We want a four-axis servo take-out robot for customers who run 470 to 800 tonne injection moulding machines. Today an operator opens the guard and reaches in for every shot. The robot stands on the fixed platen and goes down into the open mould. It takes the part, lifts it over the guard, tips it from upright to face-down and sets it on a conveyor beside the machine. Plan on 300 a year.

It has to carry 15 kg, gripper included, with the centre of mass up to 100 mm off the tool face. Vertical stroke is 1500 mm, with at least 800 mm in and out along the mould's opening direction and 2000 mm sideways. It should repeat to 0.1 mm. With a 900 mm drop it should be clear of the mould within 3 seconds, and a full dry cycle should take 10 seconds at most. Customers change moulds by crane, so nothing may stand more than 2 m above the platen. When parked, nothing may reach more than 550 mm in front of the middle of the foot. Keep it under 600 kg. The platen has eight M16 threads: two rows 220 mm apart, four in each row, spread over 350 mm along the sideways travel.

Supply is 220 V single phase, 3.5 kW, and shop air at 0.5 MPa. It talks to the machine by EUROMAP 67 and needs its own emergency stop that stops both. If power or air fails, neither the arm nor the part may drop. The halls are warm and oily. We're a welding and machining shop: nothing near 3 m long fits on our mill, and the toolroom can take on only one injection mould.

**Design reasoning**

**What the brief turns into**

I estimate the moving masses first: first arm stage 26 kg, second stage with wrist 16 kg, crosswise beam with head 65 kg, carriage 72 kg. With the payload, the traverse moves about 195 kg and the crosswise axis about 122 kg. The worst static case is the carriage at the far end with the arm fully forward. That tips the carriage with about 1.2 kN m.

**1. One foot, and a closed box for the beam**

A second leg on the floor would carry the far end, but it would stand beside the conveyor and need levelling at every site. I keep one foot on the platen and let the beam overhang.
- The beam is a 220 x 150 x 10 steel box. With 195 kg placed 1.08 m past the pedestal, it sags F·L³/3EI = 1910 x 1080³ / (3 x 210 000 x 25.3 million) = 0.15 mm, on top of what the pedestal's arm gives.
- Twist matters more. For the box, 4A²t/p gives 49 million mm⁴, so 1.2 kN m turns it 0.00033 rad over the same length, or about 0.45 mm at the tool's reach. An open section of the same wall would twist about 200 times as much.
- The foot sees about 7 kN m. If only the two outermost bolts held it, each would carry 7000 / 0.375 / 2 = 9.3 kN, against a proof load of 91 kN for an M16 of class 8.8.

**2. The whole crosswise beam slides**

A fixed beam with a small carriage on it would stand over the mould all the time, about 1 m in front of the foot where 550 mm is allowed. So the beam slides back through its guides, and the parked robot ends 482 mm in front of the foot's middle.
- The beam is a 130 x 108 aluminium extrusion, plus a 25 mm ledge for the rack, with 900 mm of stroke. Two size 25 rails hang under it on four blocks, 238 mm apart along the stroke.
- At full reach the 122 kg have their centre about 1.15 m in front of the rear blocks. Each front block then carries about 1200 x 1.15 / 0.238 / 2 = 2.9 kN.
- The traverse has three blocks on each of two rails, 164 mm apart: 1200 / 0.164 / 3 = 2.4 kN each, plus 0.3 kN of weight on the front rail's blocks.

**3. Two arm stages, to stay under the crane**

A single stage needs 1500 mm of stroke plus 420 mm for guides and buffers. Its top would stand at 2.47 m. Two stages of 766 mm bring the top to 1.76 m.
- A second motor could drive the second stage, but it would ride on the arm with its cables. Instead, an endless belt runs round two pulleys on the first stage. One run is clamped to the head and the other to the second stage, which therefore moves twice as far.

**4. Racks for the level axes, a belt for the lift**

A long traverse belt would change in stiffness along the stroke, so both level axes use a module 2 rack and the same 25-tooth pinion. On the lift, a rack would add about 5 kg to the arm and lower open grease into the mould. An open HTD 8M belt, 30 wide, runs from both ends of the first stage round a 24-tooth pulley on the head.

| Axis | Needed | Rated / peak |
|---|---|---|
| Traverse, 1.5 m/s | 195 kg x 5 m/s² = 980 N | 600 / 1800 N |
| Crosswise, 0.98 m/s | 122 kg x 6 m/s² = 730 N | 725 / 2170 N |
| Lift, 1.92 m/s at the wrist | 26g + 2 x 31g = 860 N; about 1.3 kN as the wrist speeds up at 6 m/s² | 1480 / 2100 N |
| Wrist, 180°/s | 15g x 0.192 m = 28 N m; 46 N m as the arm speeds up | 34 / 74 N m |

The lift reducer's bearings take 4200 N of belt pull. At 2170 N the pinion's tooth root sees about 140 MPa (F / (23 x 2 x 0.34)); hardened 42CrMo4 bears at least 200 MPa there, even as the load reverses.

**5. A mesh that stays true over 2.5 m**

The beam is too long for the mill, and welding moves it. It is welded and straightened first, then its seats are ground in one set-up. Eleven turned buttons, 26.5 mm across, fill the gap between the first rail and the rack, so the two stay parallel. The carriage plate is pushed toward the rack within its screw clearance to set the backlash.

**6. A short wrist**

A size 20 strain wave unit, 80:1, brings its own crossed-roller bearing. The 200 W motor lies in line behind it. The tool plate reaches back in front of the motor, which keeps the load near the arm's centre.

**7. The controls ride on the carriage**

With a floor cabinet, every motor cable would run through the long traverse chain. With the box on the carriage, that chain carries five lines: mains, machine signals, pendant, stop loop and air. A second chain lies beside the crosswise beam and a third loops beside the arm. Wrist cables and four air tubes run inside the second stage. The braking resistor and valves sit outside the box, so heat and exhaust air stay out.

**8. When something fails**

- The lift brake holds 5 x 10 / 0.0306 = 1640 N against 860 N. The wrist's brake holds 1.3 x 80 = 104 N m against 28.
- The valves latch, and check valves shut the tool's lines.
- If the doubling belt breaks, a catch block lands on a buffer, to keep the second stage on its rails. A full drop brings 31g x 0.77 m = 230 J. Even if the 30 mm buffer gave its whole length, that would be 7.7 kN on average. So a buffer for this energy has to be chosen, and the catch block's two M6 screws and the end plate worked out for its force, before the drop is tested.

**Making, at 300 a year**

- Pedestal and beam: S235, laser-cut and sawn, welded, then ground and drilled as one.
- Carriage and head plates: S235 laser blanks. The holes in their faces are milled, those in their edges cut in a jig. Screws enter from the face or square to an edge.
- Crosswise beam and both stages: 6063 extrusions. The seats of rails and rack, the beam's front end and the rows of holes are milled.
- Covers, trays and boxes: DC01 sheet, laser-cut, bent and powder coated.
- End caps: ABS, the one injection mould, 600 shots a year. The control box lid is vacuum formed from ABS sheet of class UL 94 V-0.
- Bought: rails, blocks, racks, belts, toothed pulleys, reducers, motors, controller, valves and chains.

**Assembly and service**

1. Press in the buttons; fit rails and rack; slide on the blocks.
2. Lower the carriage on with its traverse drive, then add the crosswise blocks against their pins.
3. Slide in the crosswise beam; fit its rear buffer, drive and head.
4. Slide the first stage into the head and the second onto the first; fit end plates and belts.
5. Plug in the finished wrist, then add chains, control box, cables and covers.

Both belts are tensioned by screws at the stage's ends. A small hatch opens the cover in front of the lift pulley.

**Check against the brief**

The model doesn't have four things named below: the fence, the latch or prop, the spring-closed gripper, and the cable to the EUROMAP 67 plug.

- 15 kg at 100 mm: met at the wrist, 28 N m of 34 rated.
- Strokes in and out and sideways: met, 900 and 2260 mm; wrist 90°.
- Vertical stroke 1500 mm: met. Two stages of 750 mm would give it only from buffer to buffer, and a few millimetres must stay free at each end. So each stage travels 750 + 2 x 8 = 766 mm. 5 mm at each end would do, but the stage grows by whole 8 mm teeth of the lift belt, so that both clamps grip it.
- Repeat to 0.1 mm: to be tested. Traverse play is 0.02 mm from the reducer plus 0.03 mm in the mesh.
- Clear of the mould in 3 s: 2.5 s calculated (two lifts of 0.8, two crosswise moves of 0.3, 0.3 to grip); to be tested.
- Cycle of 10 s: about 8 s calculated (2.5 in the mould, two traverses of 1.6 for 2000 mm, two lifts of 0.8 at the conveyor, 0.3 to let go); to be tested.
- Height 2 m: met, 1.76 m. Parked reach 550 mm: met by the bare robot, 482 mm. A gripper deeper than 68 mm has to be parked face-down, and may then reach 550 - 390 = 160 mm in front of the wrist's axis.
- 600 kg: about 500 kg estimated; to be weighed.
- Platen threads: met, eight 19 mm holes in two rows 220 mm apart, spread over 350 mm.
- 3.5 kW: the motors add up to 3.45 kW at the shaft but don't all work at once; to be measured.
- Air at 0.5 MPa: grip and vacuum to be tested with the customer's tool.
- EUROMAP 67: the signals are provided on a 26-pin socket, and a cable from it to the standard plug comes with each robot.
- Emergency stop for both machines: provided, to be tested.
- Power or air failure: missed for a part held by vacuum. The arm is held by its brake; how long vacuum holds a part is to be tested. Vacuum leaks off in the end, so the tool also needs a spring-closed gripper, within the 15 kg. Its jaws and spring have to be worked out for the customer's part.
- Shop limits: met for the toolroom, with one injection mould. The beam stays off the mill, but it is 2965 mm long, and whether you have a grinder that takes it is still to be asked. If not, the grinding must be bought in.

Weak spots I accept or must settle before release:
- At full reach the crosswise beam sags about 0.8 mm and tilts the arm by about 2 mm at the tool. It repeats, so it is taught in.
- There is one lift belt. If it breaks, the arm falls with about 860 N x 0.77 m = 660 J, and the buffers aren't sized for that. Nobody may stand under the arm. A fence with a locked gate must close off its travel, and a latch at the top or a prop lower down must hold both stages while anyone is inside. Still to be worked out are the fence's line round machine and conveyor, how its gate joins the stop loop, and where the latch or prop takes hold.
- The tool plate is held by one row of four M5 screws in a 12 mm edge, so its stiffness needs a test.
- The crosswise tail buffer sweeps over the junction box. A 210 mm high box standing on the chain tray would leave 8.5 mm, which could crush a hand. So the box is 170 mm high and hangs on the tray's edge, where 144 mm stay free above it; 100 mm is usual.
- The lid covers mains parts, and plain ABS would burn on. Its sheet is a UL 94 V-0 grade, rated for the thinnest wall that forming leaves.
- The fan draws hall air through slots in the control box, and open slots would let the oil mist in. A filter mat is screwed behind each of the two groups of inlet slots. The heat in the box is to be tested with the mats in place. The rubber grommets are still EPDM, which swells in oil, and must change to NBR.

design.py (build123d, millimetres) builds the pieces and their assembly, and ends with product, the parts list, where each made piece names the folder of its shop programs. Its other words: bodies: what moves as one, the first standing still; joins: how the copies of a body hold; joints: a tree, each at 0 in the pose drawn; flexible: thin and springy; stops: copies that meet at the end of a range; couples: gears, screws, belts and cables; cables: drawn only; order: each copy with the way it comes from, and how far; show: about six seconds of the product at work; stands: false if it is held, hung or bolted down; mounted: what a wall, door or bench holds; slings: cloth or cord fast to two bodies; edge: stands at a table's edge; in_place: wound, tied or threaded where it sits; yearly: how many are made in a year; spec: the ratings, loads, sizes and flows of such a product; drives: what moves each axis; tools: tool points with their payload; unit: two parts of one bought reducer or screw. Part 1 of 4:

FILE: design.py
"""Four-axis servo take-out robot for injection moulding machines, with a 1500 mm telescopic arm."""
import math
from collections import defaultdict, namedtuple

from build123d import *


X, Y, Z = Vector(1, 0, 0), Vector(0, 1, 0), Vector(0, 0, 1)  # crosswise to the rear, along the beam to the pedestal, up
CUT = Mode.SUBTRACT

# ---------------------------------------------------------------- axes
TRAVERSE_STROKE, CROSS_STROKE, STAGE_STROKE, WRIST_SWING = 2260, 900, 766, 90
TRAVERSE_RATIO, CROSS_RATIO, LIFT_RATIO, WRIST_RATIO = 5, 8, 10, 80
PAYLOAD = 15

# ---------------------------------------------------------------- standard parts
PITCH = {3: 0.5, 4: 0.7, 5: 0.8, 6: 1, 8: 1.25, 10: 1.5, 12: 1.75}
CLEARANCE = {3: 3.4, 4: 4.5, 5: 5.5, 6: 6.6, 8: 9, 10: 11}
COUNTERBORE = {5: 10, 6: 11, 8: 14}
CAP_HEAD = {3: (5.5, 2.5), 4: (7, 3), 5: (8.5, 4), 6: (10, 5), 8: (13, 6), 10: (16, 8), 12: (18, 10)}  # ISO 4762: head, key
BUTTON_HEAD = {4: (7.6, 2.2, 2.5), 5: (9.5, 2.75, 3), 6: (10.5, 3.3, 4)}  # ISO 7380: head, height, key
HEX_HEAD = {6: (10, 4)}  # ISO 4017, threaded up to the head: across flats, height
NUT = {4: (7, 3.2, 5), 5: (8, 4.7, 6.2), 6: (10, 5.2, 8)}  # ISO 4032: across flats, height; and the height with a nylon insert
CLINCH_HOLE, CLINCH_SHANK, CLINCH_D, CLINCH_H = 5.4, 0.9, 7.9, 2  # self-clinching nut M4
RAIL_PITCH, GUIDE_PLAY = 60, 0.05
SHOULDER_W, SHOULDER_H, SEAT_STOCK = 6, 3, 1  # the ribs between a pair of rails, and what is milled off an extruded seat
SHOULDER_RELIEF = 0.5  # the first rail of a pair lies against its rib; the second stands clear of its own, and follows its blocks
RAIL_25, RAIL_20 = (23, 22, 6, 13), (20, 17.5, 5, 9)  # HGR profile rails: width, height, screw, metal under its head
BLOCK_25_H, BLOCK_25_L, BLOCK_25_W, BLOCK_25_FLANGE = 36, 84, 70, 14  # HGW25
BLOCK_25_HOLES = [(x, y) for x in (-22.5, 22.5) for y in (-28.5, 28.5)]
BLOCK_20_H, BLOCK_20_L, BLOCK_20_W, BLOCK_20_THREAD = 30, 77, 44, 6  # HGH20
BLOCK_20_HOLES = [(x, y) for x in (-18, 18) for y in (-16, 16)]
MODULE, PINION_TEETH, PRESSURE_ANGLE, BACKLASH, FACE_WIDTH = 2, 25, 20, 0.03, 25
TOOTH, PINION_R = math.pi * MODULE, MODULE * PINION_TEETH / 2
TRAVERSE_RACK_TEETH, CROSS_RACK_TEETH, RACK_BACK, RACK_GRIP, RACK_SCREW_PITCH = 400, 203, 23, 15, 125
# Servo frames: square, pilot, bolt circle, shaft, its length, screw, DIN 6885 key
FRAME_100, FRAME_80, FRAME_60 = (100, 95, 115, 19, 55, 8, 6), (80, 70, 90, 19, 35, 5, 6), (60, 50, 70, 14, 30, 4, 5)
DRIVE_FRAMES = [FRAME_80, FRAME_80, FRAME_100]  # traverse, crosswise, lift
MOTOR_FLANGE, TRAVERSE_MOTOR_L, CROSS_MOTOR_L, LIFT_MOTOR_L, WRIST_MOTOR_L = 8, 165, 140, 182, 109
PLUG_OUT, ENCODER_PLUG, POWER_PLUG = 8, 20, 58  # how far the plugs' mouths stand off the case, and from the motor's tail
Reducer = namedtuple("Reducer", "width pilot pcd shaft")  # planetary reducers, by their output flange
REDUCER_80, REDUCER_90 = Reducer(80, 60, 70, 20), Reducer(90, 68, 80, 22)
REDUCERS = [REDUCER_80, REDUCER_80, REDUCER_90]  # traverse, crosswise, lift
GEAR_L, INPUT_FLANGE, REDUCER_SEAT = 55, 13, 12  # their length without the room for the motor's shaft, the motor's flange, and the plate under them
SHAFT_SHOULDER, SHAFT_L, KEY_W, KEYWAY_DEPTH = 13, 33, 6, 2.8  # DIN 6885 keyway
HUB_D, HUB_PLAY, HUB_BORE_L, HUB_RECESS, PINION_L = 40, 0.02, 34, 28, 45
SHAFT_WASHER_D = 26  # laps the largest hub bore all round
WAVE_OD, WAVE_PILOT, WAVE_SPIGOT, WAVE_FLANGE, WAVE_FACE = 93, 72, 56, 8, 24  # size 20 strain wave unit
WAVE_PCD, WAVE_OUTPUT_PCD, WAVE_BOSS = 82, 32, 14
BELT_PITCH, BELT_W, BELT_BACK, BELT_PLAY = 8, 30, 2.1, 0.1  # HTD 8M
GROOVE_DEPTH, GROOVE_R, GROOVE_FLARE, TIP_ROUND, PITCH_LINE = 3.3, 2.7, 11, 0.85, 0.69  # ISO 13050 H8M pulley
PULLEY_FLANGE = 3.2  # over the teeth's tips
BEARING_BORE, BEARING_OD, BEARING_W = 15, 32, 9  # 6002
CLIP_T, CLIP_GROOVE_D, CLIP_GROOVE_W = 1.2, 33.7, 1.3  # DIN 472
WASHER_T, DOWEL_D, DOWEL_L, PRESS, PILOT_PLAY, LEAD_IN = 4, 6, 20, 0.02, 0.03, 1
DATUM_PIN_D = 10  # dowels that fill the gap between two rows of guide blocks, and line both up
WHEEL_BORE = BEARING_OD - PRESS  # the outer rings turn under the load, so they are the tight ones
BUFFER_D, BUFFER_L, ARM_BUFFER_D, STUD_L = 36, 30, 30, 10
SWITCH_L, SWITCH_W, SWITCH_H, SWITCH_FOOT, SWITCH_HOLES, SWITCH_LEAD_HOLE = 35, 18, 22, 6, (-13, 13), 9
GROMMET_HOLE, LEAD_HOLE, GROMMET_WALL, THICK_PANEL = 44, 14, 3, 6
END_LINK, LINK_FLOOR, LINK_HOLES = 60, 4, (-15, 15)
SHEET, THICK_SHEET, THIN_SHEET = 2, 3, 1.5  # each is bent to an inner radius of its thickness

# ---------------------------------------------------------------- pedestal
FOOT_W, FOOT_L, FOOT_T, FOOT_STOCK = 250, 400, 19.5, 0.5  # the sole is ground once the frame is welded
FOOT_HOLE, FOOT_HOLES_X, FOOT_HOLES_Y = 19, 220, 350  # for M16 bolts in the fixed platen
PEDESTAL_H, PEDESTAL_W, SIDE_T, WEB_T, WEB_R = 365, 160, 10, 8, 12
TOP_T, TOP_Y = 12, (-1250, 130)
SIDE_TOP = PEDESTAL_H - TOP_T
LEG_Y, REAR_LEAN, THROAT_Z, THROAT_R = 198, 14, 116, 55
TIP_Y, TIP_R, ARM_SLOPE = -1246, 72, 6.8
SLING_HOLE, SLING_HOLE_AT = 38, (-832, 279)
WEB_LEG_Y, WEB_TIP_Y, WEB_INSET = -150, -1072, 16
REAR_WEB_INSET = 28
REAR_WEB_L = (SIDE_TOP - FOOT_T - WEB_T * math.sin(math.radians(REAR_LEAN))) / math.cos(math.radians(REAR_LEAN))
REAR_WEB = Pos(0, LEG_Y - REAR_WEB_INSET, FOOT_T) * Rot(REAR_LEAN, 0, 0)

# ---------------------------------------------------------------- traverse beam: z from its top
BEAM_W, BEAM_H, BEAM_WALL, BEAM_R, BEAM_Y = 220, 150, 10, 15, (-2680, 285)
BEAM = Pos(0, 0, PEDESTAL_H + BEAM_H)
SEAT_W, SEAT_DEPTH = 27, 0.5  # for rails and rack; ground, since the beam is longer than the mill's table
BUTTON_H, BUTTON_SHANK_L, BUTTON_Y = 3.5, 9, range(-50, -2500, -240)  # the first rail and the rack lie against one row of datum buttons
TRAVERSE_RAIL_X, TRAVERSE_RAIL_START, TRAVERSE_RAIL_L = 82, 200, 2760
TRAVERSE_BLOCK_Y = (52.5, -75, -200)
CAP_L, CAP_LAP, CAP_WALL, CAP_DRAFT, CAP_SLANT, CAP_EDGE_R = 170, 45, 3, 1, 14, 17
CAP_STEP, CAP_STEP_Z = 22, (30, 46)
CAP_BAND, CAP_PANEL, CAP_RIB_PITCH, CAP_RELIEF = 164, (134, 40), 30, 1
CAPS = [BEAM * Pos(0, BEAM_Y[0] + CAP_LAP, -BEAM_H / 2), BEAM * Pos(0, BEAM_Y[1] - CAP_LAP, -BEAM_H / 2) * Rot(0, 0, 180)]
STOP_W, STOP_L, STOP_H, STOP_WALL, STOP_FLOOR, STOP_SLANT, STOP_R = 80, 50, 68, 12, 29, 14, 9
STOP_BUFFER_Z, STOP_Y = 50, -2600
TRAY_Y, TRAY_FLOOR, TRAY_OUT, TRAY_BACK, TRAY_LIP = (-2175, -575), -180, 218, -95, 35
PLATFORM_Y, PLATFORM_OUT, PLATFORM_FLANGE = -775, 262, 50
HOOD_X, HOOD_Y, HOOD_TOP, HOOD_R, HOOD_FOOT = (124, 210), (-2170, -1975), 30, 113, 32
HOOD_CHEEK = (118, -92)  # its face, and its lower edge
JUNCTION_W, JUNCTION_L, JUNCTION_LAP = 80, 175, 22
JUNCTION_H = 170
JUNCTION = BEAM * Pos(305, -672, TRAY_FLOOR - 96)  # so low that a hand has room between its top and the tail buffer
OUTRIGGER_T, OUTRIGGER_H, OUTRIGGER_TIP, TONGUE_W = 10, 40, 24, 30
OUTRIGGER = JUNCTION * Pos(JUNCTION_W / 2 - SHEET, -18, 0)  # at the top of its tip
REGULATOR, AIR_HOLE_Y, AIR_HOLE = BEAM * Pos(160, -625, TRAY_FLOOR - THICK_SHEET), -95, 28
JUNCTION_EXIT = (0, 132)
STOP_BUTTON_AT, STOP_BUTTON_D = (56, 96), 22  # well under the crosswise beam's sweep
SOCKETS_AT, SOCKET_D, SOCKET_PITCH = [(y, 28) for y in (-52, 0, 52)], 30, 32  # mains, moulding machine, pendant

# ---------------------------------------------------------------- carriage: z from the plate's top
DECK_X, DECK_Y, DECK_T = (-125, 253), (-243, 105), 25
CARRIAGE = BEAM * Pos(0, 0, BLOCK_25_H + DECK_T - SEAT_DEPTH)
TRAVERSE_PINION_AT, DRIVE_POCKET = (4, -183), 86
STRIKER_W, STRIKER_H, STRIKER_R, STRIKER_X = 32, 25, 3, -6
STRIKER_L = DECK_Y[0] - TRAVERSE_STROKE - STOP_Y - BUFFER_L
ARM_Y, CROSS_RAIL_Y, CROSS_BLOCK_X = 30, 40, (-83, 155)
CROSS_W, CROSS_H, CROSS_X, CROSS_WALL, CROSS_FLOOR, LEDGE = 130, 108, (-220, 1202), 6, 12, 25
CROSS_PINION_AT = (168, ARM_Y - CROSS_W / 2 - RACK_BACK - PINION_R)
STAND_L, STAND_H, STAND_Y = 96, 108, (-62, 36)
GUARD_GAP = 4  # between the pinion's guards and the rack and beam that pass them
COVER_Y, COVER_Z, COVER_R = -72, (-26, 131), 12
COVER_NOTCH, COVER_SLOT = (165, -18), 14  # the step in its lower edge, and the slots for its screws
CHEVRON_X, CHEVRON_Z, CHEVRON_PITCH, CHEVRONS = -48, 56, 39.5, 7
CARRIER_W, CARRIER_T, CARRIER_Y = 40, 12, (0, 475)
CARRIER_X = (70, DECK_X[1] - CARRIER_W / 2)  # the rear one is flush with the plate, and takes the tail buffer with it
CROSS_TRAY_X, CROSS_CHAIN_Y = (50, 1030), 140
CROSS_TRAY_W, CROSS_TRAY_H, CROSS_TRAY_NOTCH = 66, 40, (265, 20)  # the wall beside the box is cut down under its outlets and screws
TRAVERSE_SWITCH_AT, CROSS_SWITCH_AT, SWITCH_LEAD_AT = (19, 62), (-20, ARM_Y), (19, 5)
BOX_W, BOX_L, BOX_H, BOX_LIP = 250, 304, 272, 22
BOX_BACK_H = 257  # low enough to pass the brake's ram
BOX = CARRIAGE * Pos(130, 327, CARRIER_T)
LID_LAP, LID_H, LID_TAPER, LID_WALL, LID_DRAFT = 18, 80, 36, 2, 3
LID_TROUGH = (84, 56, 4)  # along its roof: width at the top and at the floor, depth
BOX_INLET, BOX_OUTLETS = (36, 124), [(-72, 42), (-16, 46)]
VENT_START, VENT_PITCH, VENT_ROWS, VENT_COLUMNS = (-74, 150), (18, 25), 3, 9
FAN_AT, FAN_SIZE, FAN_T, FAN_PITCH, GRILLE_T = (-42, 150), 120, 25, 105, 1.5  # draws air through the controller's heat sink and out at the back
FAN_SLOT, FAN_SLOT_PITCH, FAN_BAR = 7, 10, 4
INLET_SLOTS = [(y, 50 + 11 * k) for y in (25, 90) for k in range(14)]
FILTER_T, FILTERS = 4, [(196, 76), (150, 164)]  # mats behind the front wall's vents and the side panel's slots
BACKPLATE_W, BACKPLATE_L, BACKPLATE_T, INLET_NOTCH = 240, 284, 5, 52
UNIT_FOOT, UNIT_EAR, TERMINAL_STEP, TERMINAL_INSET, LUG_L = 4, 12, 8, 7, 16
UNITS = {  # the electrics on the backplate: x, y, width, length, height, terminals in a row
    "Controller": (-11, 38, 200, 95, 235, 12), "Power supply": (-101, -68, 36, 62, 125, 2), "Line filter": (-59, -68, 40, 62, 60, 3),
    "Contactor": (-13, -68, 45, 62, 85, 3), "Breaker": (31, -68, 36, 62, 80, 3), "Safety relay": (77, -68, 45, 62, 115, 4)}
BOARD_W, BOARD_H, BOARD_T, BOARD_STANDOFF = 160, 80, 1.6, 10
BOARD_HOLES, BOARD_HOLE = [(x, y) for x in (-75, 0, 75) for y in (-20, 20)], 3.2
BOARD_TERMINALS = {"24 V": (60, 34), "stop": (45, 34), "coil": (30, 34), "fan": (15, 34), "brakes": (-6, 34), "signals": (-42, 34),
                   "switch 1": (48, -34), "switch 2": (62, -34), "switch 3": (34, -34)}
BOARD = BOX * Plane((25, BOARD_STANDOFF - BOX_L / 2, 107), -X, Y).location
RESISTOR = BOX * Plane((-BOX_W / 2, 0, 70), Z, -X).location  # outside, so that its heat stays out of the box
RESISTOR_SIZE, RESISTOR_LEAD_AT = (80, 220, 50, 2), (103, 150)
MANIFOLD = BOX * Plane((BOX_W / 2, -68, 190), Y, X).location  # it exhausts and is set outside; only its closed lines pass the panel
MANIFOLD_W, MANIFOLD_L, MANIFOLD_WINDOW, FITTING_L = 72, 72, (46, 60), 12
VALVE_PORTS, SUPPLY_PORT, VALVE_PLUG = [(-14, 21 - 14 * k) for k in range(4)], (10, -12), (10, 14)

# ---------------------------------------------------------------- crosswise beam: y from its middle, z from its underside
CROSS = CARRIAGE * Pos(0, ARM_Y, BLOCK_25_H)
CROSS_RAIL_START, CROSS_RAIL_L = -200, 1330  # 33 past the rear blocks when the tail buffer touches
RACK_PAD_H = 18  # of the milled face behind the rack
PORTS, PORT_D, PORT_THREAD, PORT_BOSS = [(y, z) for y in (-55, 55) for z in (20, 97)], 6.8, 22, 10  # screw ports of the profile
CROSS_CABLE_HOLES, CABLE_HOLE = [(130, 60), (-140, 60)], 48
POST_T, POST_W, POST_H, POST_BUFFER_Z = 22, 44, 55, -40
POST_FOOT_L, POST_FOOT_W, POST_FOOT_T, POST_FOOT_TAPER = 30, 32, 12, 12  # reaches over the buffer, and passes between the blocks

# ---------------------------------------------------------------- head: from the front of its plate, midway between the idlers
HEAD_T, NOSE_T, HEAD_RISE = 15, 15, 192
HEAD = CROSS * Pos(CROSS_X[0] - NOSE_T - HEAD_T, 0, HEAD_RISE)
HEAD_Y, HEAD_Z, NOSE_Y_END, NOSE_TOP = (-125, 155), (-194, 141), 115, -74
ARM_RAIL_Y, HEAD_BLOCK_Z = 27, (-144, 96)
BELT_Y, WINDOW_W, WINDOW_H = -95, 42, 234
NOSE_NOTCH_Z, SHELF_NOTCH_X = -107, 36  # room for the lower idler
NOSE_SLOT_RUN = 1  # the beam's second dowel stands in a slot, which lies along the line to the first
BRACE_Y = (-65, -53)  # the drive plate behind the head plate, and the idler plate in front of it
SHELF_T, SHELF_X, SHELF_Y_END = 12, 122, 65
DRIVE_TOP, LIFT_PULLEY_AT, LIFT_TEETH, DOUBLING_TEETH = 109, (67, 31), 24, 20
IDLER_X, IDLER_Z, IDLER_BAR = -10, 68, (23, 208)
IDLER_D, IDLER_FLANGE_D = 80, 84  # the least that the back of an 8M belt with high-flex cords may run on
WHEEL_W, WHEEL_SHOULDER_D, SLEEVE_COLLAR = 36, 27, 20
BEARING_SEAT, BELT_TRACK = (WHEEL_W / 2 - BEARING_W, WHEEL_W / 2 + BEARING_W), (2, WHEEL_W - 2)
SLEEVE_BORE, SLEEVE_L = 10.2, BRACE_Y[0] - BELT_Y - BEARING_W
LIFT_R, DOUBLING_R = (round(teeth * BELT_PITCH / math.pi / 2 - PITCH_LINE, 1) for teeth in (LIFT_TEETH, DOUBLING_TEETH))
LIFT_PULLEY_L = BRACE_Y[1] - SHAFT_SHOULDER - BELT_Y + WHEEL_W / 2
CLAMP_L, CLAMP_W, CLAMP_T, GRIP_T, GRIP_TEETH = 56, 60, 14, 10, 7
GRIP_GROOVE, CLAMP_CHANNEL = (6, 3.5), BELT_W + 1  # width and depth
CLAMP_SCREW_Y, CLAMP_SCREW_Z = 23, 20
BELT_RECESS = BELT_BACK + 2 * BELT_PLAY
HATCH_NOSE, HATCH_R, HATCH_EDGE = 100, 32, (18, -18, 84)

# ---------------------------------------------------------------- first stage: from the middle of its lower end
STAGE_W, STAGE_D, STAGE_L, STAGE_VOID = 100, 50, 1186, (30, 72)  # its length changes by whole belt pitches, so that both clamps meet the teeth
UP_BUFFER_L = 55
STAGE = HEAD * Pos(-BLOCK_20_H - STAGE_D / 2, 0, HEAD_Z[0] - UP_BUFFER_L)
DOWN_BUFFER_L = STAGE_L - STAGE_STROKE - UP_BUFFER_L - (HEAD_Z[1] - HEAD_Z[0])
ARM_RAIL_L, END_T, STAGE_BUFFER_AT = 1176, 12, (62, -75)
CATCH_X, CATCH_TONGUE = -46, 20  # the second stage's buffer, and half the width of the tongue that carries it
SHROUD_X, SHROUD_Y = (-84, 32), (-130, -60)
SLOT_W, SLOT_PITCH, SLOTS, SLOT_GROUP_PITCH = 6, 20, 6, 340
SIDE_SLOT_AT, SIDE_SLOT_RUN, FRONT_SLOT_AT, FRONT_SLOT_RUN = (-27, 213), 72, (-84, 350), 32
DOUBLING_X, DOUBLING_Z = -41, (115, 1111)
TENSION_SLOTS, DRAW_SCREW_X = [(51, -3), (51, 29)], 22  # a key reaches these screws behind both belts
PULLEY_PLATE_X, PULLEY_PLATE_Z = (-14, 63), (-16, 42)
ANCHOR_X = IDLER_X + BLOCK_20_H + STAGE_D / 2 - IDLER_D / 2 - BELT_RECESS
TENSION_GAP, TENSION_EAR, TENSION_TRAVEL = 14, 27, 5  # the lower anchor is drawn down by its ears to tension the belt
TENSION_L = CLAMP_L + 1 + TENSION_EAR
CORD_X = BELT_PLAY + PITCH_LINE  # where a clamped belt's cords pull

# ---------------------------------------------------------------- second stage: from the middle of its lower end
ARM_D, ARM_W, ARM_L, ARM_DROP = 80, 100, 1346, 217
ARM_VOID_X, ARM_WALL = (-35, 32), 6
SLIDER_T, ARM_BLOCK_Z, ARM_SWITCH_Z = 10, (1072, 1286), 1336
CATCH_Z, CATCH_T, CATCH_W, CATCH_H = ARM_DROP + STAGE_STROKE + DOWN_BUFFER_L, 22, 30, 20  # ends the stroke, and holds the stage if its belt lets go
SLIDER_L = ARM_L - CATCH_Z
CLIP_HOLES = [(5, 84), (5, 130)]  # M4, for a clip on the tool's hoses
ARM_OFFSET = STAGE_D / 2 + BLOCK_20_H + SLIDER_T + ARM_D / 2
ARM = STAGE * Pos(-ARM_OFFSET, 0, -ARM_DROP)
DRAG_X, DRAG_Z, DRAG_H, DRAG_T, DOG_D, DOG_L, DOG_DEPTH = -20, 1214, 104, 8, 5, 36, 10
GUARD_Y, GUARD_Z, GUARD_TAB, GUARD_TAB_Y, GUARD_RETURN, GUARD_R = (64, 153), (856, 1122), 80, 24, 45, 8
ARM_CABLE_HOLE = (-8, 715)
PLUG_COLLAR, PLUG_L, PLUG_PLAY, PLUG_BORE, PLUG_BORE_AT = 14, 40, 0.2, 22, (16, 12)
PLUG_X = sum(ARM_VOID_X) / 2
AIR_PORTS_Z, AIR_PORTS_X = 90, (-21, -7, 7, 21)
TOOL_SOCKET_Z = 150  # for the switches on the tool's two grippers

# ---------------------------------------------------------------- wrist: from its axis, at the seat of the gear
WRIST_AT = (20, -38, -88)
WRIST = ARM * Pos(*WRIST_AT)
HOUSING_T, HOUSING_X, HOUSING_BOTTOM, HOUSING_R = 14, (-60, 48), -55, (22, 6)
SWING_T, SWING_W, TOOL_FACE, TOOL_T, TOOL_L = 14, 78, 92, 12, 175
TOOL_ROWS, TOOL_PITCH, TOOL_THREADS = 30, 12, (5, 6, 5, 6, 5, 5, 6, 5, 6, 5)
ADAPTER_L, ADAPTER_COLLAR, CAN_D, CAN_L, CAN_R = 28, 6, 96, 137, 8
CAN_HOLE, CAN_HOLE_AT, CAN_SCREW_Z = 28, (-4, 42), 11

# ---------------------------------------------------------------- drag chains: width, height, bend radius, moving run, fixed run
TRAVERSE_CHAIN, CROSS_CHAIN, ARM_CHAIN = (80, 35, 75, 1300, 90), (58, 30, 60, 420, 520), (80, 35, 80, 415, 895)
TRAVERSE_BEND = BEAM * Plane((166, -890, TRAY_FLOOR + TRAVERSE_CHAIN[2] + TRAVERSE_CHAIN[1] / 2), -Y, Z).location
CROSS_BEND = CARRIAGE * Pos(660, CROSS_CHAIN_Y, CARRIER_T + SHEET + CROSS_CHAIN[2] + CROSS_CHAIN[1] / 2)
ARM_CHAIN_Y = 108
ARM_BEND = HEAD * Plane((-ARM_CHAIN[2] - ARM_CHAIN[1] / 2, ARM_CHAIN_Y, 731), Z, -X).location


def at(point, up=Z, along=None):
    """A place whose z points up and whose x points along."""
    return Plane(origin=point, x_dir=along, z_dir=up).location


def about(size, middle=0):
    return middle - size / 2, middle + size / 2


def within(datum, place):
    """Where a place lies, seen from a datum."""
    return (datum.inverse() * place).position


def moving_end(bend, chain):
    """The middle of the face that a chain's moving end link is screwed down on."""
    return bend * Pos(END_LINK / 2 - chain[3], 0, chain[2] - chain[1] / 2)


def fixed_end(bend, chain):
    return bend * Pos(END_LINK / 2 - chain[4], 0, -chain[2] - chain[1] / 2)


def circle_of(d, count, start=0):
    return [(d / 2 * math.cos(a), d / 2 * math.sin(a)) for a in (math.radians(start + 360 * k / count) for k in range(count))]


def reducer_length(frame):
    return GEAR_L + frame[4]


def rail_holes(length):
    count = int((length - 20) // RAIL_PITCH) + 1
    return [length / 2 + (k - (count - 1) / 2) * RAIL_PITCH for k in range(count)]


def rack_holes(teeth):
    count = round(teeth * TOOTH / RACK_SCREW_PITCH)
    return [(teeth * TOOTH / 2 + (k - (count - 1) / 2) * RACK_SCREW_PITCH, -15) for k in range(count)]


# ---------------------------------------------------------------- where the repeated pieces sit
TRAVERSE_RAILS = [BEAM * at((x, TRAVERSE_RAIL_START, -SEAT_DEPTH), Z, -Y) for x in (-TRAVERSE_RAIL_X, TRAVERSE_RAIL_X)]
TRAVERSE_BLOCKS = [rail * Pos(TRAVERSE_RAIL_START - y, 0, 0) for rail in TRAVERSE_RAILS for y in TRAVERSE_BLOCK_Y]
CROSS_RAILS = [CROSS * at((CROSS_RAIL_START, y, 0), -Z, X) for y in (-CROSS_RAIL_Y, CROSS_RAIL_Y)]
CROSS_BLOCKS = [rail * Pos(x - CROSS_RAIL_START, 0, 0) for rail in CROSS_RAILS for x in CROSS_BLOCK_X]
ARM_RAILS = [STAGE * at((side * STAGE_D / 2, y, (STAGE_L - ARM_RAIL_L) / 2), X * side, Z) for side in (1, -1) for y in (-ARM_RAIL_Y, ARM_RAIL_Y)]
HEAD_BLOCKS = [HEAD * at((-BLOCK_20_H, y, z), X, Z) for y in (-ARM_RAIL_Y, ARM_RAIL_Y) for z in HEAD_BLOCK_Z]
ARM_BLOCKS = [ARM * at((ARM_D / 2 + SLIDER_T + BLOCK_20_H, y, z), -X, Z) for y in (-ARM_RAIL_Y, ARM_RAIL_Y) for z in ARM_BLOCK_Z]
TRAVERSE_RACK = BEAM * at((TRAVERSE_PINION_AT[0] - PINION_R, TRAVERSE_PINION_AT[1] + 30 * TOOTH, -SEAT_DEPTH), Z, -Y)
CROSS_RACK = CROSS * at((CROSS_PINION_AT[0] + 149 * TOOTH, -CROSS_W / 2 - RACK_BACK, CROSS_FLOOR), Z, -X)
RAIL_EDGE, RACK_EDGE = RAIL_25[0] / 2 - TRAVERSE_RAIL_X, TRAVERSE_PINION_AT[0] - PINION_R - RACK_BACK
DATUM_BUTTONS = [BEAM * Pos((RAIL_EDGE + RACK_EDGE) / 2, y, 0) for y in BUTTON_Y]
STAND = CARRIAGE * Pos(*CROSS_PINION_AT, 0)
TRAVERSE_DRIVE, CROSS_DRIVE = CARRIAGE * Pos(*TRAVERSE_PINION_AT, 0), STAND * Pos(0, 0, STAND_H)
LIFT_DRIVE = HEAD * at((LIFT_PULLEY_AT[0], BRACE_Y[1], LIFT_PULLEY_AT[1]), Y, X)
DRIVES = [TRAVERSE_DRIVE, CROSS_DRIVE, LIFT_DRIVE]
OUTPUTS = [drive * at((0, 0, -SHAFT_SHOULDER), -Z, way) for drive, way in zip(DRIVES, (-X, Y, X))]  # a tooth points at the rack
MOTORS = [drive * Pos(0, 0, reducer_length(frame)) for drive, frame in zip(DRIVES, DRIVE_FRAMES)]
WRIST_DRIVE = WRIST * at((0, 0, 0), Y, X)
ADAPTER = WRIST_DRIVE * Pos(0, 0, WAVE_FLANGE)
WRIST_MOTOR, CAN = ADAPTER * Pos(0, 0, ADAPTER_L), ADAPTER * Pos(0, 0, ADAPTER_COLLAR)
STOPS = [BEAM * Pos(0, STOP_Y, 0), BEAM * Pos(0, DECK_Y[1] + BUFFER_L, 0) * Rot(0, 0, 180)]
POSTS = [CROSS * Pos(DECK_X[1] + CROSS_STROKE + BUFFER_L, 0, 0) * Rot(0, 0, 180), CROSS * Pos(DECK_X[0] - BUFFER_L, 0, 0)]
BUFFERS = [*(stop * at((0, 0, STOP_BUFFER_Z), Y) for stop in STOPS), *(post * at((0, 0, POST_BUFFER_Z), X) for post in POSTS)]
STRIKER = CARRIAGE * Pos(STRIKER_X, DECK_Y[0], -DECK_T / 2)
CARRIERS = [CARRIAGE * Pos(x, 0, 0) for x in CARRIER_X]
END_PLATES = [STAGE * Pos(0, 0, -END_T), STAGE * Pos(0, 0, STAGE_L)]
PULLEY_PLATES = [STAGE * at((DOUBLING_X, sum((BRACE_Y[0], -STAGE_W / 2)) / 2, z), Z * way, X) for z, way in zip(DOUBLING_Z, (1, -1))]
AXLES = [*(HEAD * at((IDLER_X, BRACE_Y[0], z), -Y, X) for z in (-IDLER_Z, IDLER_Z)), *(STAGE * at((DOUBLING_X, BRACE_Y[0], z), -Y, X) for z in DOUBLING_Z)]
WHEELS = [axle * Pos(0, 0, BRACE_Y[0] - BELT_Y - WHEEL_W / 2) for axle in AXLES]
BEARINGS = [axle * Pos(0, 0, SLEEVE_L + k * BEARING_W) for axle in AXLES for k in range(2)]
DRAG_FACE = DOUBLING_X + ARM_OFFSET - DOUBLING_R
DRAG_STEP = DRAG_FACE - CLAMP_T - 1
CLAMPS = [  # belt clamps, by the face that the belt's teeth stand on: lower and upper anchor, head, second stage
    STAGE * Pos(ANCHOR_X, BELT_Y, TENSION_GAP + TENSION_L - CLAMP_L / 2), STAGE * at((ANCHOR_X, BELT_Y, STAGE_L - CLAMP_L / 2), -Z, X),
    HEAD * Pos(DOUBLING_X + DOUBLING_R - BLOCK_20_H - STAGE_D / 2, BELT_Y, 0), ARM * at((DRAG_FACE, BELT_Y, DRAG_Z), -Z, -X)]
ARM_BUFFERS = [END_PLATES[0] * Pos(*STAGE_BUFFER_AT, END_T), END_PLATES[1] * at((*STAGE_BUFFER_AT, 0), -Z), END_PLATES[0] * Pos(CATCH_X, 0, END_T)]
SWITCHES = [  # the third rides on the second stage, so it says "arm up" only while both belts hold
    CARRIAGE * at((*TRAVERSE_SWITCH_AT, -DECK_T), -Z, -Y), CARRIAGE * at((*CROSS_SWITCH_AT, 0), Z, X), ARM * at((ARM_D / 2 + SLIDER_T, 0, ARM_SWITCH_Z), X, Y)]
BOX_PANELS = [BOX, BOX * Rot(0, 0, 180)]
BACKPLATE = BOX * Pos(0, 0, SHEET)
UNIT_PLACES = {name: BACKPLATE * Pos(x, y, BACKPLATE_T) for name, (x, y, *_) in UNITS.items()}
FAN = BOX * at((FAN_AT[0], BOX_L / 2 - SHEET, FAN_AT[1]), -Y, X)
FILTER_PLACES = [BOX * at((-2, SHEET - BOX_L / 2, 175), Y, X), BOX * at((BOX_W / 2 - SHEET, 57.5, 121.5), -X, Y)]
LEAD_GROMMET = BOX * at((-BOX_W / 2, *RESISTOR_LEAD_AT), X)
SOCKETS = [JUNCTION * at((JUNCTION_W / 2, *spot), X, Y) for spot in SOCKETS_AT]
STOP_BUTTON = JUNCTION * at((JUNCTION_W / 2, *STOP_BUTTON_AT), X, Y)
GROMMETS = [JUNCTION * at((-JUNCTION_W / 2, *JUNCTION_EXIT), X), BOX * Pos(*BOX_INLET, 0), *(BOX * at((x, -BOX_L / 2, z), Y) for x, z in BOX_OUTLETS)]
HEAD_DOWELS = [HEAD * at((HEAD_T - DOWEL_L / 2, y, -155), X) for y in (-86, 95)]
PLUG_DOWELS = [ARM * Pos(PLUG_X + x, y, -PLUG_COLLAR - DOWEL_L / 2) for x, y in ((-22, 6), (0, -20))]
NOSE_DOWELS = [CROSS * at((CROSS_X[0] - DOWEL_L / 2, y, CROSS_FLOOR / 2), X) for y in (-76, 58)]  # keep the arm plumb
DECK_PINS = [CARRIAGE * Pos(x + step, ARM_Y, -DOWEL_L / 2) for x in CROSS_BLOCK_X for step in (-12, 12)]
HEAD_PINS = [HEAD * at((DOWEL_L / 2, 0, z + step), -X) for z in HEAD_BLOCK_Z for step in (-18, 18)]
SLIDER_PINS = [ARM * at((ARM_D / 2 + SLIDER_T - DOWEL_L / 2, 0, z + step), X) for z in ARM_BLOCK_Z for step in (-18, 18)]
EARTH_LUGS = [  # frame, carriage, head and second stage
    JUNCTION * at((SHEET - JUNCTION_W / 2, SOCKETS_AT[0][0] - 9, SOCKETS_AT[0][1] + 90), X, -Z), BOX * at((85, SHEET - BOX_L / 2, 35), Y, -X),
    HEAD * at((HEAD_T, 145, -50), X, -Y), ARM * at((-12, -25, PLUG_L), Z, Y)]
WALL_GROMMETS = [*(CROSS * at((x, CROSS_W / 2, z), -Y) for x, z in CROSS_CABLE_HOLES), ARM * at((ARM_CABLE_HOLE[0], ARM_W / 2, ARM_CABLE_HOLE[1]), -Y)]
CAN_GROMMET, AIR_GROMMET = CAN * at((CAN_HOLE_AT[0], -CAN_D / 2, CAN_HOLE_AT[1]), Y), REGULATOR * Pos(0, AIR_HOLE_Y, 0)
PINION_GUARDS = [STAND * Pos(x, 0, 0) for x in (-STAND_L / 2 - SHEET, STAND_L / 2)]
SLIDER = ARM * Pos(ARM_D / 2, 0, CATCH_Z + SLIDER_L / 2)
CATCH = ARM * Pos(ARM_D / 2 + SLIDER_T, 0, CATCH_Z)
DRAG = ARM * Pos(0, -ARM_W / 2, DRAG_Z)
GUARD = ARM * Pos(-ARM_D / 2, 0, GUARD_Z[0])
AIR_PORTS, TOOL_SOCKET = (ARM * at((0, ARM_W / 2, z), Y, X) for z in (AIR_PORTS_Z, TOOL_SOCKET_Z))
TRAVERSE_END, CROSS_END, ARM_END = moving_end(TRAVERSE_BEND, TRAVERSE_CHAIN), moving_end(CROSS_BEND, CROSS_CHAIN), moving_end(ARM_BEND, ARM_CHAIN)
DRIVER_X = within(TRAVERSE_END, CARRIERS[1] * Pos(CARRIER_W / 2, 0, CARRIER_T / 2))  # from the chain's end to the carrier's side
CROSS_WALL_Y, ARM_WALL_Y = within(CROSS_END, CROSS * Pos(0, CROSS_W / 2, 0)).Y, within(ARM_END, ARM * Pos(0, ARM_W / 2, 0)).Y

# ---------------------------------------------------------------- screws
# Cap screws are class 12.9, button and hexagon heads 10.9
SCREW_PLACES, NUT_PLACES = defaultdict(list), defaultdict(list)


def numbered(register, piece, places):
    register[piece] += places
    return [f"{piece}-{len(register[piece]) - k}" for k in reversed(range(len(places)))]


class Screws:
    """Like screws that do one job: what they clamp (grip), the way their heads point, and where these bear on each datum."""

    def __init__(self, kind, d, length, grip, out, points, *datums, nut=None):
        self.d, self.length, self.grip, self.nut = d, length, grip, nut
        self.places = [datum * at(point, out) for datum in datums for point in points]
        self.names = numbered(SCREW_PLACES, f"{kind} screw M{d}x{length}", self.places)
        self.nuts = numbered(NUT_PLACES, f"{nut} nut M{d}", [place * at((0, 0, -grip), -Z) for place in self.places]) if nut else []

    def bore(self, datum, d, start, end):
        with Locations(*(datum.inverse() * place * Pos(0, 0, -(start + end) / 2) for place in self.places)):
            Cylinder(d / 2, end - start, mode=CUT)

    def clear(self, datum, sunk=0):
        """Clearance holes, counterbored where the heads are sunk."""
        self.bore(datum, CLEARANCE[self.d], 0, self.grip)
        if sunk:
            self.bore(datum, COUNTERBORE[self.d], -sunk, 0)

    def clinch(self, datum):
        self.bore(datum, CLINCH_HOLE, self.grip - SHEET, self.grip)

    def tap(self, datum, through=0, adjust=0):
        """Tapped holes: through a wall of that thickness, or blind with room under the screw, for its adjustment, and under the tap."""
        pitch = PITCH[self.d]
        end = self.grip + through if through else math.ceil(self.length + adjust + 2 * pitch)
        self.bore(datum, self.d, self.grip, end)
        if not through:
            self.bore(datum, round(self.d - pitch, 1), end, math.ceil(end + 2 * pitch))


def rail_screws(rail, length, screw_length, rails):
    return Screws("Cap", rail[2], screw_length, rail[3], Z, [(x, 0, rail[3]) for x in rail_holes(length)], *rails)


def reducer_screws(reducer, drive):
    return Screws("Cap", 6, 25, REDUCER_SEAT, -Z, [(*p, -REDUCER_SEAT) for p in circle_of(reducer.pcd, 4, 45)], drive)


def motor_screws(frame, motor):
    return Screws("Cap", frame[5], 20, MOTOR_FLANGE, Z, [(*p, MOTOR_FLANGE) for p in circle_of(frame[2], 4, 45)], motor)


def link_screws(end, sheet=0):
    """Through a chain's end link into a plate, or through a sheet into lock nuts."""
    return Screws("Button", 5, 14 if sheet else 10, LINK_FLOOR + sheet, Z, [(0, y, LINK_FLOOR) for y in LINK_HOLES], end, nut="Lock" if sheet else None)


def filter_holes(width, height):
    return [(x, y) for x in about(width - 14) for y in about(height / 2)]


def unit_holes(width, length):
    xs = (-width / 3, width / 3) if width > 100 else (0,)
    return [(x, side * (length + UNIT_EAR) / 2) for x in xs for side in (-1, 1)]


# Frame
TRAVERSE_RAIL_SCREWS = rail_screws(RAIL_25, TRAVERSE_RAIL_L, 25, TRAVERSE_RAILS)
TRAVERSE_RACK_SCREWS = Screws("Cap", 6, 25, RACK_GRIP, Z, [(*p, RACK_GRIP) for p in rack_holes(TRAVERSE_RACK_TEETH)], TRAVERSE_RACK)
STOP_SCREWS = Screws("Cap", 10, 40, STOP_FLOOR, Z, [(x, -30, STOP_FLOOR) for x in (-14, 14)], *STOPS)
CAP_SEAT = CAP_WALL + 0.65
CAP_SCREWS = Screws("Button", 5, 12, CAP_SEAT, -Z, [(x, -25, -BEAM_H / 2 - CAP_SEAT) for x in (-60, 60)], *CAPS)
TRAVERSE_FLAG = Screws("Cap", 10, 12, 0, Z, [(*TRAVERSE_SWITCH_AT, 0)], BEAM)  # its head is the home switch's target
TRAY_SCREWS = Screws("Button", 6, 12, THICK_SHEET, X, [(BEAM_W / 2 + THICK_SHEET, y, TRAY_BACK - 15) for y in (-610, -740, -1080, -1420, -1760, -2100)], BEAM)
HOOD_SCREWS = Screws("Button", 5, 14, THICK_SHEET + SHEET, -Z, [(x, HOOD_Y[0] + 20, TRAY_FLOOR - THICK_SHEET) for x in (142, 192)], BEAM, nut="Lock")
SPACER_L = HOOD_CHEEK[0] - BEAM_W / 2
CHEEK_SCREWS = Screws("Button", 6, 20, SPACER_L + SHEET, X, [(HOOD_CHEEK[0] + SHEET, HOOD_Y[1] - y, -60) for y in (30, 130)], BEAM)
JUNCTION_SCREWS = Screws("Button", 5, 14, THICK_SHEET + SHEET, -X, [(-JUNCTION_W / 2 - THICK_SHEET, y, z) for y in (-40, 40) for z in (55, 78)], JUNCTION, nut="Lock")
TONGUE_SCREW = Screws("Button", 5, 12, SHEET, X, [(SHEET, 0, -OUTRIGGER_TIP / 2)], OUTRIGGER)
JUNCTION_LID_SCREWS = [
    Screws("Button", 4, 8, 2 * SHEET, Y * side, [(JUNCTION_W / 2 - 14, side * JUNCTION_L / 2, z) for z in (30, JUNCTION_H - 30)], JUNCTION, nut="Clinch") for side in (-1, 1)]
SOCKET_HOLES = [(side * SOCKET_PITCH / 2, side * SOCKET_PITCH / 2, 3) for side in (-1, 1)]
SOCKET_SCREWS = Screws("Button", 4, 12, 3 + SHEET, Z, SOCKET_HOLES, *SOCKETS, nut="Lock")
REGULATOR_SCREWS = Screws("Button", 5, 14, 3 + THICK_SHEET, -Z, [(0, y, -3) for y in (-36, 36)], REGULATOR, nut="Lock")
# Carriage
TRAVERSE_BLOCK_SCREWS = Screws("Cap", 8, 25, 15, Z, [(*p, BLOCK_25_H + 15) for p in BLOCK_25_HOLES], *TRAVERSE_BLOCKS)
CROSS_BLOCK_SCREWS = Screws("Cap", 6, 25, BLOCK_25_FLANGE, -Z, [(*p, BLOCK_25_H - BLOCK_25_FLANGE) for p in BLOCK_25_HOLES], *CROSS_BLOCKS)
REDUCER_SCREWS = [reducer_screws(reducer, drive) for reducer, drive in zip(REDUCERS, DRIVES)]
MOTOR_SCREWS = [motor_screws(frame, motor) for frame, motor in zip(DRIVE_FRAMES, MOTORS)]
SHAFT_SCREWS = [Screws("Cap", 8, 20, HUB_BORE_L + WASHER_T - SHAFT_L, Z, [(0, 0, HUB_BORE_L + WASHER_T)], output) for output in OUTPUTS]
STAND_SCREWS = Screws("Cap", 8, 25, 13, -Z, [(*p, -13) for p in circle_of(REDUCER_80.pcd, 4, 45)], STAND)  # a key reaches the reducer's screws through their holes
PINION_GUARD_SCREWS = [
    Screws("Button", 4, 10, SHEET, X * side, [(side * (STAND_L / 2 + SHEET), STAND_Y[0] + REDUCER_SEAT / 2, z) for z in (25, STAND_H - 25)], STAND) for side in (-1, 1)]
STRIKER_SCREWS = Screws("Cap", 6, 60, 50, -Y, [(x, -50, 0) for x in (-8, 8)], STRIKER)
CARRIER_SCREWS = Screws("Cap", 8, 25, CARRIER_T, Z, [(0, ARM_Y + y, CARRIER_T) for y in (-16, 16)], *CARRIERS)
COVER_SCREWS = [
    Screws("Button", 4, 10, SHEET, -Y, [(x, DECK_Y[0] - SHEET, -DECK_T / 2) for x in (-86, 226)], CARRIAGE),
    Screws("Button", 4, 10, SHEET, -X, [(DECK_X[0] - SHEET, -118, -DECK_T / 2)], CARRIAGE),
    Screws("Button", 4, 10, SHEET, X, [(DECK_X[1] + SHEET, -118, -DECK_T / 2)], CARRIAGE)]
SWITCH_SCREWS = [Screws("Cap", 4, 12, SWITCH_FOOT, Z, [(x, 0, SWITCH_FOOT) for x in SWITCH_HOLES], switch) for switch in SWITCHES]
CROSS_TRAY_SCREWS = Screws("Button", 5, 10, SHEET, Z, [(0, CROSS_CHAIN_Y + y, CARRIER_T + SHEET) for y in (-16, 16)], CARRIERS[0])
DRIVER_SCREWS = Screws("Button", 6, 12, THICK_SHEET, Y, [(x, DRIVER_X.Y + THICK_SHEET, DRIVER_X.Z) for x in (-18, 18)], TRAVERSE_END)
BOX_SCREWS = Screws("Button", 6, 16, SHEET + BACKPLATE_T, Z, [(0, y, CARRIER_T + SHEET + BACKPLATE_T) for y in (195, 437)], *CARRIERS)
PANEL_SCREWS = [Screws("Button", 4, 8, 2 * SHEET, Y * side, [(BOX_W / 2 - 14, side * BOX_L / 2, z) for z in (30, 225)], *BOX_PANELS, nut="Clinch") for side in (-1, 1)]
LID_SEAT = LID_WALL + 0.9
LID_SCREWS = Screws("Button", 4, 8, LID_SEAT + SHEET, X, [(BOX_W / 2 + LID_SEAT, y, BOX_H - LID_LAP / 2) for y in (-100, 100)], *BOX_PANELS, nut="Clinch")
UNIT_SCREWS = {name: Screws("Button", 4, 8, UNIT_FOOT, Z, [(*p, UNIT_FOOT) for p in unit_holes(*size[2:4])], UNIT_PLACES[name]) for name, size in UNITS.items()}
RESISTOR_SCREWS = Screws("Button", 4, 12, SHEET + UNIT_FOOT, -Z, [(*p, -SHEET) for p in unit_holes(*RESISTOR_SIZE[:2])], RESISTOR, nut="Lock")
MANIFOLD_SCREWS = Screws("Button", 4, 12, SHEET + UNIT_FOOT, -Z, [(*p, -SHEET) for p in unit_holes(MANIFOLD_W, MANIFOLD_L)], MANIFOLD, nut="Lock")
FAN_SCREWS = Screws("Button", 4, 35, SHEET + FAN_T + GRILLE_T, -Z, [(x, y, -SHEET) for x in about(FAN_PITCH) for y in about(FAN_PITCH)], FAN, nut="Lock")
FILTER_SCREWS = [
    Screws("Button", 4, 12, SHEET + FILTER_T, -Z, [(*p, -SHEET) for p in filter_holes(*size)], place, nut="Lock") for size, place in zip(FILTERS, FILTER_PLACES)]
BOARD_SCREWS = Screws("Cap", 3, 6, BOARD_T, Z, [(*p, BOARD_T) for p in BOARD_HOLES], BOARD)
EARTH_SCREWS = [
    *(Screws("Button", 4, 10, SHEET + 1, -Z, [(0, 0, -SHEET)], lug, nut="Lock") for lug in EARTH_LUGS[:2]),
    *(Screws("Button", 4, 8, 1, Z, [(0, 0, 1)], lug) for lug in EARTH_LUGS[2:])]
FIXED_LINK_SCREWS = [  # the traverse chain lies over its own fixed end, so that one is screwed from under the tray
    Screws("Button", 5, 14, THICK_SHEET + LINK_FLOOR, -Z, [(0, y, -THICK_SHEET) for y in LINK_HOLES], fixed_end(TRAVERSE_BEND, TRAVERSE_CHAIN), nut="Lock"),
    link_screws(fixed_end(CROSS_BEND, CROSS_CHAIN), SHEET), link_screws(fixed_end(ARM_BEND, ARM_CHAIN))]
MOVING_LINK_SCREWS = [link_screws(end, THICK_SHEET) for end in (TRAVERSE_END, CROSS_END, ARM_END)]
# Crosswise beam and head
CROSS_RAIL_SCREWS = rail_screws(RAIL_25, CROSS_RAIL_L, 25, CROSS_RAILS)
CROSS_RACK_SCREWS = Screws("Cap", 6, 25, RACK_GRIP, Z, [(*p, RACK_GRIP) for p in rack_holes(CROSS_RACK_TEETH)], CROSS_RACK)
CROSS_FLAG = Screws("Cap", 12, 16, 0, -Z, [(CROSS_SWITCH_AT[0], 0, 0)], CROSS)
POST_SCREWS = Screws("Cap", 6, 60, 48, -Z, [(-POST_T / 2, y, -48) for y in (-13, 13)], *POSTS)
POST_FOOT_SCREWS = Screws("Cap", 8, 25, POST_FOOT_T, -Z, [(POST_FOOT_L - 10, y, -POST_FOOT_T) for y in (-8, 8)], *POSTS)
TAIL_SCREWS = Screws("Cap", 8, 20, THICK_SHEET, X, [(CROSS_X[1] + THICK_SHEET, *p) for p in PORTS], CROSS)
NOSE_SCREWS = Screws("Cap", 8, 25, 6.5, -X, [(CROSS_X[0] - 6.5, *p) for p in PORTS], CROSS)
CROSS_ANGLE_SCREWS = Screws("Button", 5, 10, THICK_SHEET, Y, [(x, CROSS_WALL_Y + THICK_SHEET, -28) for x in (-18, 18)], CROSS_END)
HEAD_SCREWS = Screws("Cap", 8, 20, 6.5, -X, [(HEAD_T - 6.5, y, z) for y in (-86, 95) for z in (-178, -132 if y < 0 else -92)], HEAD)
HEAD_BLOCK_SCREWS = Screws("Cap", 5, 12, 6.8, Z, [(*p, BLOCK_20_H + 6.8) for p in BLOCK_20_HOLES], *HEAD_BLOCKS)
BRACE_MID = sum(BRACE_Y) / 2
BRACE_SCREWS = Screws("Cap", 6, 50, IDLER_BAR[0] + HEAD_T, -X, [(-IDLER_BAR[0], BRACE_MID, z) for z in (20 - IDLER_Z, IDLER_Z - 20, IDLER_Z + 20)], HEAD)
IDLER_PLATE_SCREW = Screws("Cap", 6, 35, IDLER_BAR[0], -X, [(-IDLER_BAR[0], BRACE_MID, -IDLER_Z - 20)], HEAD)
SHELF_SCREWS = Screws("Cap", 6, 25, SHELF_T, Z, [(HEAD_T + NOSE_T / 2, y, NOSE_TOP + SHELF_T) for y in (-40, 0, 40)], HEAD)
DRIVE_FOOT_SCREWS = Screws("Cap", 6, 25, SHELF_T, -Z, [(x, BRACE_MID, NOSE_TOP) for x in (60, 100)], HEAD)
DRIVE_COVER_SCREWS = [
    Screws("Button", 4, 10, SHEET, Z, [(x, BRACE_MID - 2, DRIVE_TOP + SHEET) for x in (50, 95)], HEAD),
    Screws("Button", 4, 10, SHEET, X, [(SHELF_X, BRACE_MID - 2, z) for z in (-25, 80)], HEAD)]
HATCH_SCREWS = Screws("Button", 4, 8, 2 * SHEET, -Y, [(HATCH_EDGE[0] + 9, HEAD_Y[0] - SHEET, z) for z in (HATCH_EDGE[1] + 12, HATCH_EDGE[2] - 12)], HEAD, nut="Clinch")
AXLE_GRIP = SLEEVE_L + 2 * BEARING_W + WASHER_T
AXLE_SCREWS = [Screws("Cap", 10, 55, AXLE_GRIP, Z, [(0, 0, AXLE_GRIP)], axle) for axle in AXLES]
GRIP_SCREWS = [Screws("Cap", 5, 20, GRIP_T, -X, [(-GRIP_T, y, z) for y in about(2 * CLAMP_SCREW_Y) for z in about(2 * CLAMP_SCREW_Z)], clamp) for clamp in CLAMPS]

CLAMP_MID = (CLAMP_T + BELT_RECESS) // 2
ANCHOR_SCREWS = Screws("Cap", 6, 30, END_T, -Z, [(CLAMP_MID, y, -CLAMP_L / 2 - END_T) for y in (-9, 9)], CLAMPS[1])
TENSION_GRIP = END_T + TENSION_GAP
TENSION_SCREWS = Screws(  # in the plane of the belt's cords, so that they are only pulled
    "Hex", 6, 40, TENSION_GRIP, -Z, [(CORD_X, y, CLAMP_L / 2 - TENSION_L - TENSION_GRIP) for y in about(2 * CLAMP_SCREW_Y)], CLAMPS[0])
JAM_NUTS = numbered(NUT_PLACES, "Hex nut M6", [place * at((0, 0, -END_T), -Z) for place in TENSION_SCREWS.places])  # lock them to the end plate
CLAMP_SCREWS = [
    Screws("Cap", 6, length, grip, Y, [(CLAMP_MID, CLAMP_W / 2 + grip, z) for z in (-10, 10)], clamp) for clamp, length, grip in zip(CLAMPS[2:], (16, 20), (5, 8))]
# Stages
ARM_RAIL_SCREWS = rail_screws(RAIL_20, ARM_RAIL_L, 20, ARM_RAILS)
END_SCREWS = [Screws("Cap", 6, 30, END_T, Z * way, [(x, y, z) for x in (-13, 13) for y in (-43, 43)], STAGE) for way, z in ((-1, -END_T), (1, STAGE_L + END_T))]
PULLEY_PLATE_T = -STAGE_W / 2 - BRACE_Y[0]
PULLEY_PLATE_SCREWS = [Screws("Cap", 8, 30, PULLEY_PLATE_T, -Y * way, [(x, -way * PULLEY_PLATE_T / 2, z) for x, z in TENSION_SLOTS], plate) for plate, way in zip(PULLEY_PLATES, (1, -1))]
DRAW_GRIP = STAGE_L + END_T - DOUBLING_Z[1] + PULLEY_PLATE_Z[0]
DRAW_SCREW = Screws("Cap", 6, 90, DRAW_GRIP, -Z, [(DRAW_SCREW_X, 0, PULLEY_PLATE_Z[0] - DRAW_GRIP)], PULLEY_PLATES[1])  # tensions the doubling belt
SHROUD_SCREWS = [
    Screws("Button", 4, 10, THIN_SHEET, -Y, [(x, SHROUD_Y[0], END_T / 2) for x in (-62, 12)], *END_PLATES),
    Screws("Button", 4, 10, THIN_SHEET, -X, [(SHROUD_X[0], -81, END_T / 2)], *END_PLATES)]
ARM_FLAG = Screws("Cap", 6, 12, 0, -X, [(-STAGE_D / 2, 0, ARM_SWITCH_Z - ARM_DROP)], STAGE)  # its head is the arm-up switch's target
CATCH_SCREWS = Screws("Cap", 6, 20, 3.8, -X, [(-3.8, y, CATCH_H / 2) for y in (-8, 8)], CATCH)
ARM_BLOCK_SCREWS = Screws("Cap", 5, 10, 4.8, Z, [(*p, BLOCK_20_H + 4.8) for p in BLOCK_20_HOLES], *ARM_BLOCKS)
SLIDER_SCREWS = Screws("Cap", 6, 20, SLIDER_T, X, [(ARM_D / 2 + SLIDER_T, y, sum(ARM_BLOCK_Z) / 2 + z) for y in (-30, 30) for z in (-54, -18, 18, 54)], ARM)
DRAG_SCREWS = Screws("Button", 6, 16, DRAG_T, -Y, [(DRAG_X + 13, -ARM_W / 2 - DRAG_T, DRAG_Z + z) for z in (-36, 36)], ARM)
ARM_LID_SCREWS = Screws("Button", 4, 10, SHEET, Z, [((ARM_D / 2 + ARM_VOID_X[1]) / 2, y, ARM_L + SHEET) for y in (-36, 36)], ARM)
GUARD_SCREWS = Screws("Button", 4, 8, SHEET, -X, [(-ARM_D / 2 - SHEET, GUARD_TAB_Y + 13, z + step) for z in (GUARD_Z[0], GUARD_Z[1] - GUARD_TAB) for step in (15, GUARD_TAB - 15)], ARM)
ARM_ANGLE_SCREWS = Screws("Button", 5, 10, THICK_SHEET, Y, [(x, ARM_WALL_Y + THICK_SHEET, -25) for x in (-18, 18)], ARM_END)
AIR_PORT_SCREWS = Screws("Button", 4, 10, 4, Z, [(0, y, 4) for y in (-16, 16)], AIR_PORTS)
TOOL_SOCKET_SCREWS = Screws("Button", 4, 10, 3, Z, SOCKET_HOLES, TOOL_SOCKET)
PLUG_SCREWS = [Screws("Button", 6, 16, ARM_WALL + PLUG_PLAY, Y * side, [(PLUG_X + x, side * ARM_W / 2, 26) for x in (-21, 21)], ARM) for side in (-1, 1)]
# Wrist
HOUSING_SCREWS = Screws("Cap", 8, 30, HOUSING_T, -Z, [(PLUG_X + x, y, -PLUG_COLLAR - HOUSING_T) for x in (-20, 20) for y in (-22, 34)], ARM)
WAVE_SCREWS = Screws("Cap", 5, 30, HOUSING_T + WAVE_FLANGE, -Z, [(*p, -HOUSING_T) for p in circle_of(WAVE_PCD, 6, 30)], WRIST_DRIVE)
WRIST_MOTOR_SCREWS = Screws("Cap", 4, 16, MOTOR_FLANGE, Z, [(*p, MOTOR_FLANGE) for p in circle_of(FRAME_60[2], 4, 45)], WRIST_MOTOR)
CAN_SCREWS = Screws("Button", 4, 8, THIN_SHEET, X, [(CAN_D / 2, 0, CAN_SCREW_Z)], CAN, CAN * Rot(0, 0, 180))
SWING_SCREWS = Screws("Cap", 6, 16, 7.5, -Z, [(*p, -WAVE_FACE - 7.5) for p in circle_of(WAVE_OUTPUT_PCD, 8)], WRIST_DRIVE)
TOOL_SCREWS = Screws("Cap", 5, 25, SWING_T, -Y, [(TOOL_T / 2 - TOOL_FACE, -WAVE_FACE - SWING_T, z) for z in (-28.5, -9.5, 9.5, 28.5)], WRIST)


# ---------------------------------------------------------------- features
def plane(axis, where):
    """The sketch plane across an axis: (y, z) across X, (x, z) across Y, (x, y) across Z."""
    return Plane.YZ.offset(where) if axis is X else Plane.XZ.offset(-where) if axis is Y else Plane.XY.offset(where)


def block(x, y, z, mode=Mode.ADD):
    with Locations(tuple(sum(span) / 2 for span in (x, y, z))):
        Box(*(abs(span[1] - span[0]) for span in (x, y, z)), mode=mode)


def rod(d, axis, span, *spots, mode=Mode.ADD):
    with Locations(*(plane(axis, sum(span) / 2).location * Pos(*spot) for spot in spots or [(0, 0)])):
        Cylinder(d / 2, abs(span[1] - span[0]), mode=mode)


def outline(*corners):
    """A face from its corners: (u, v), or (u, v, radius)."""
    face = Face(Wire.make_polygon([corner[:2] for corner in corners]))
    for u, v, radius in (corner for corner in corners if len(corner) > 2):
        face = face.fillet_2d(radius, [face.vertices().sort_by_distance((u, v, 0))[0]])
    return face if face.normal_at().Z > 0 else -face
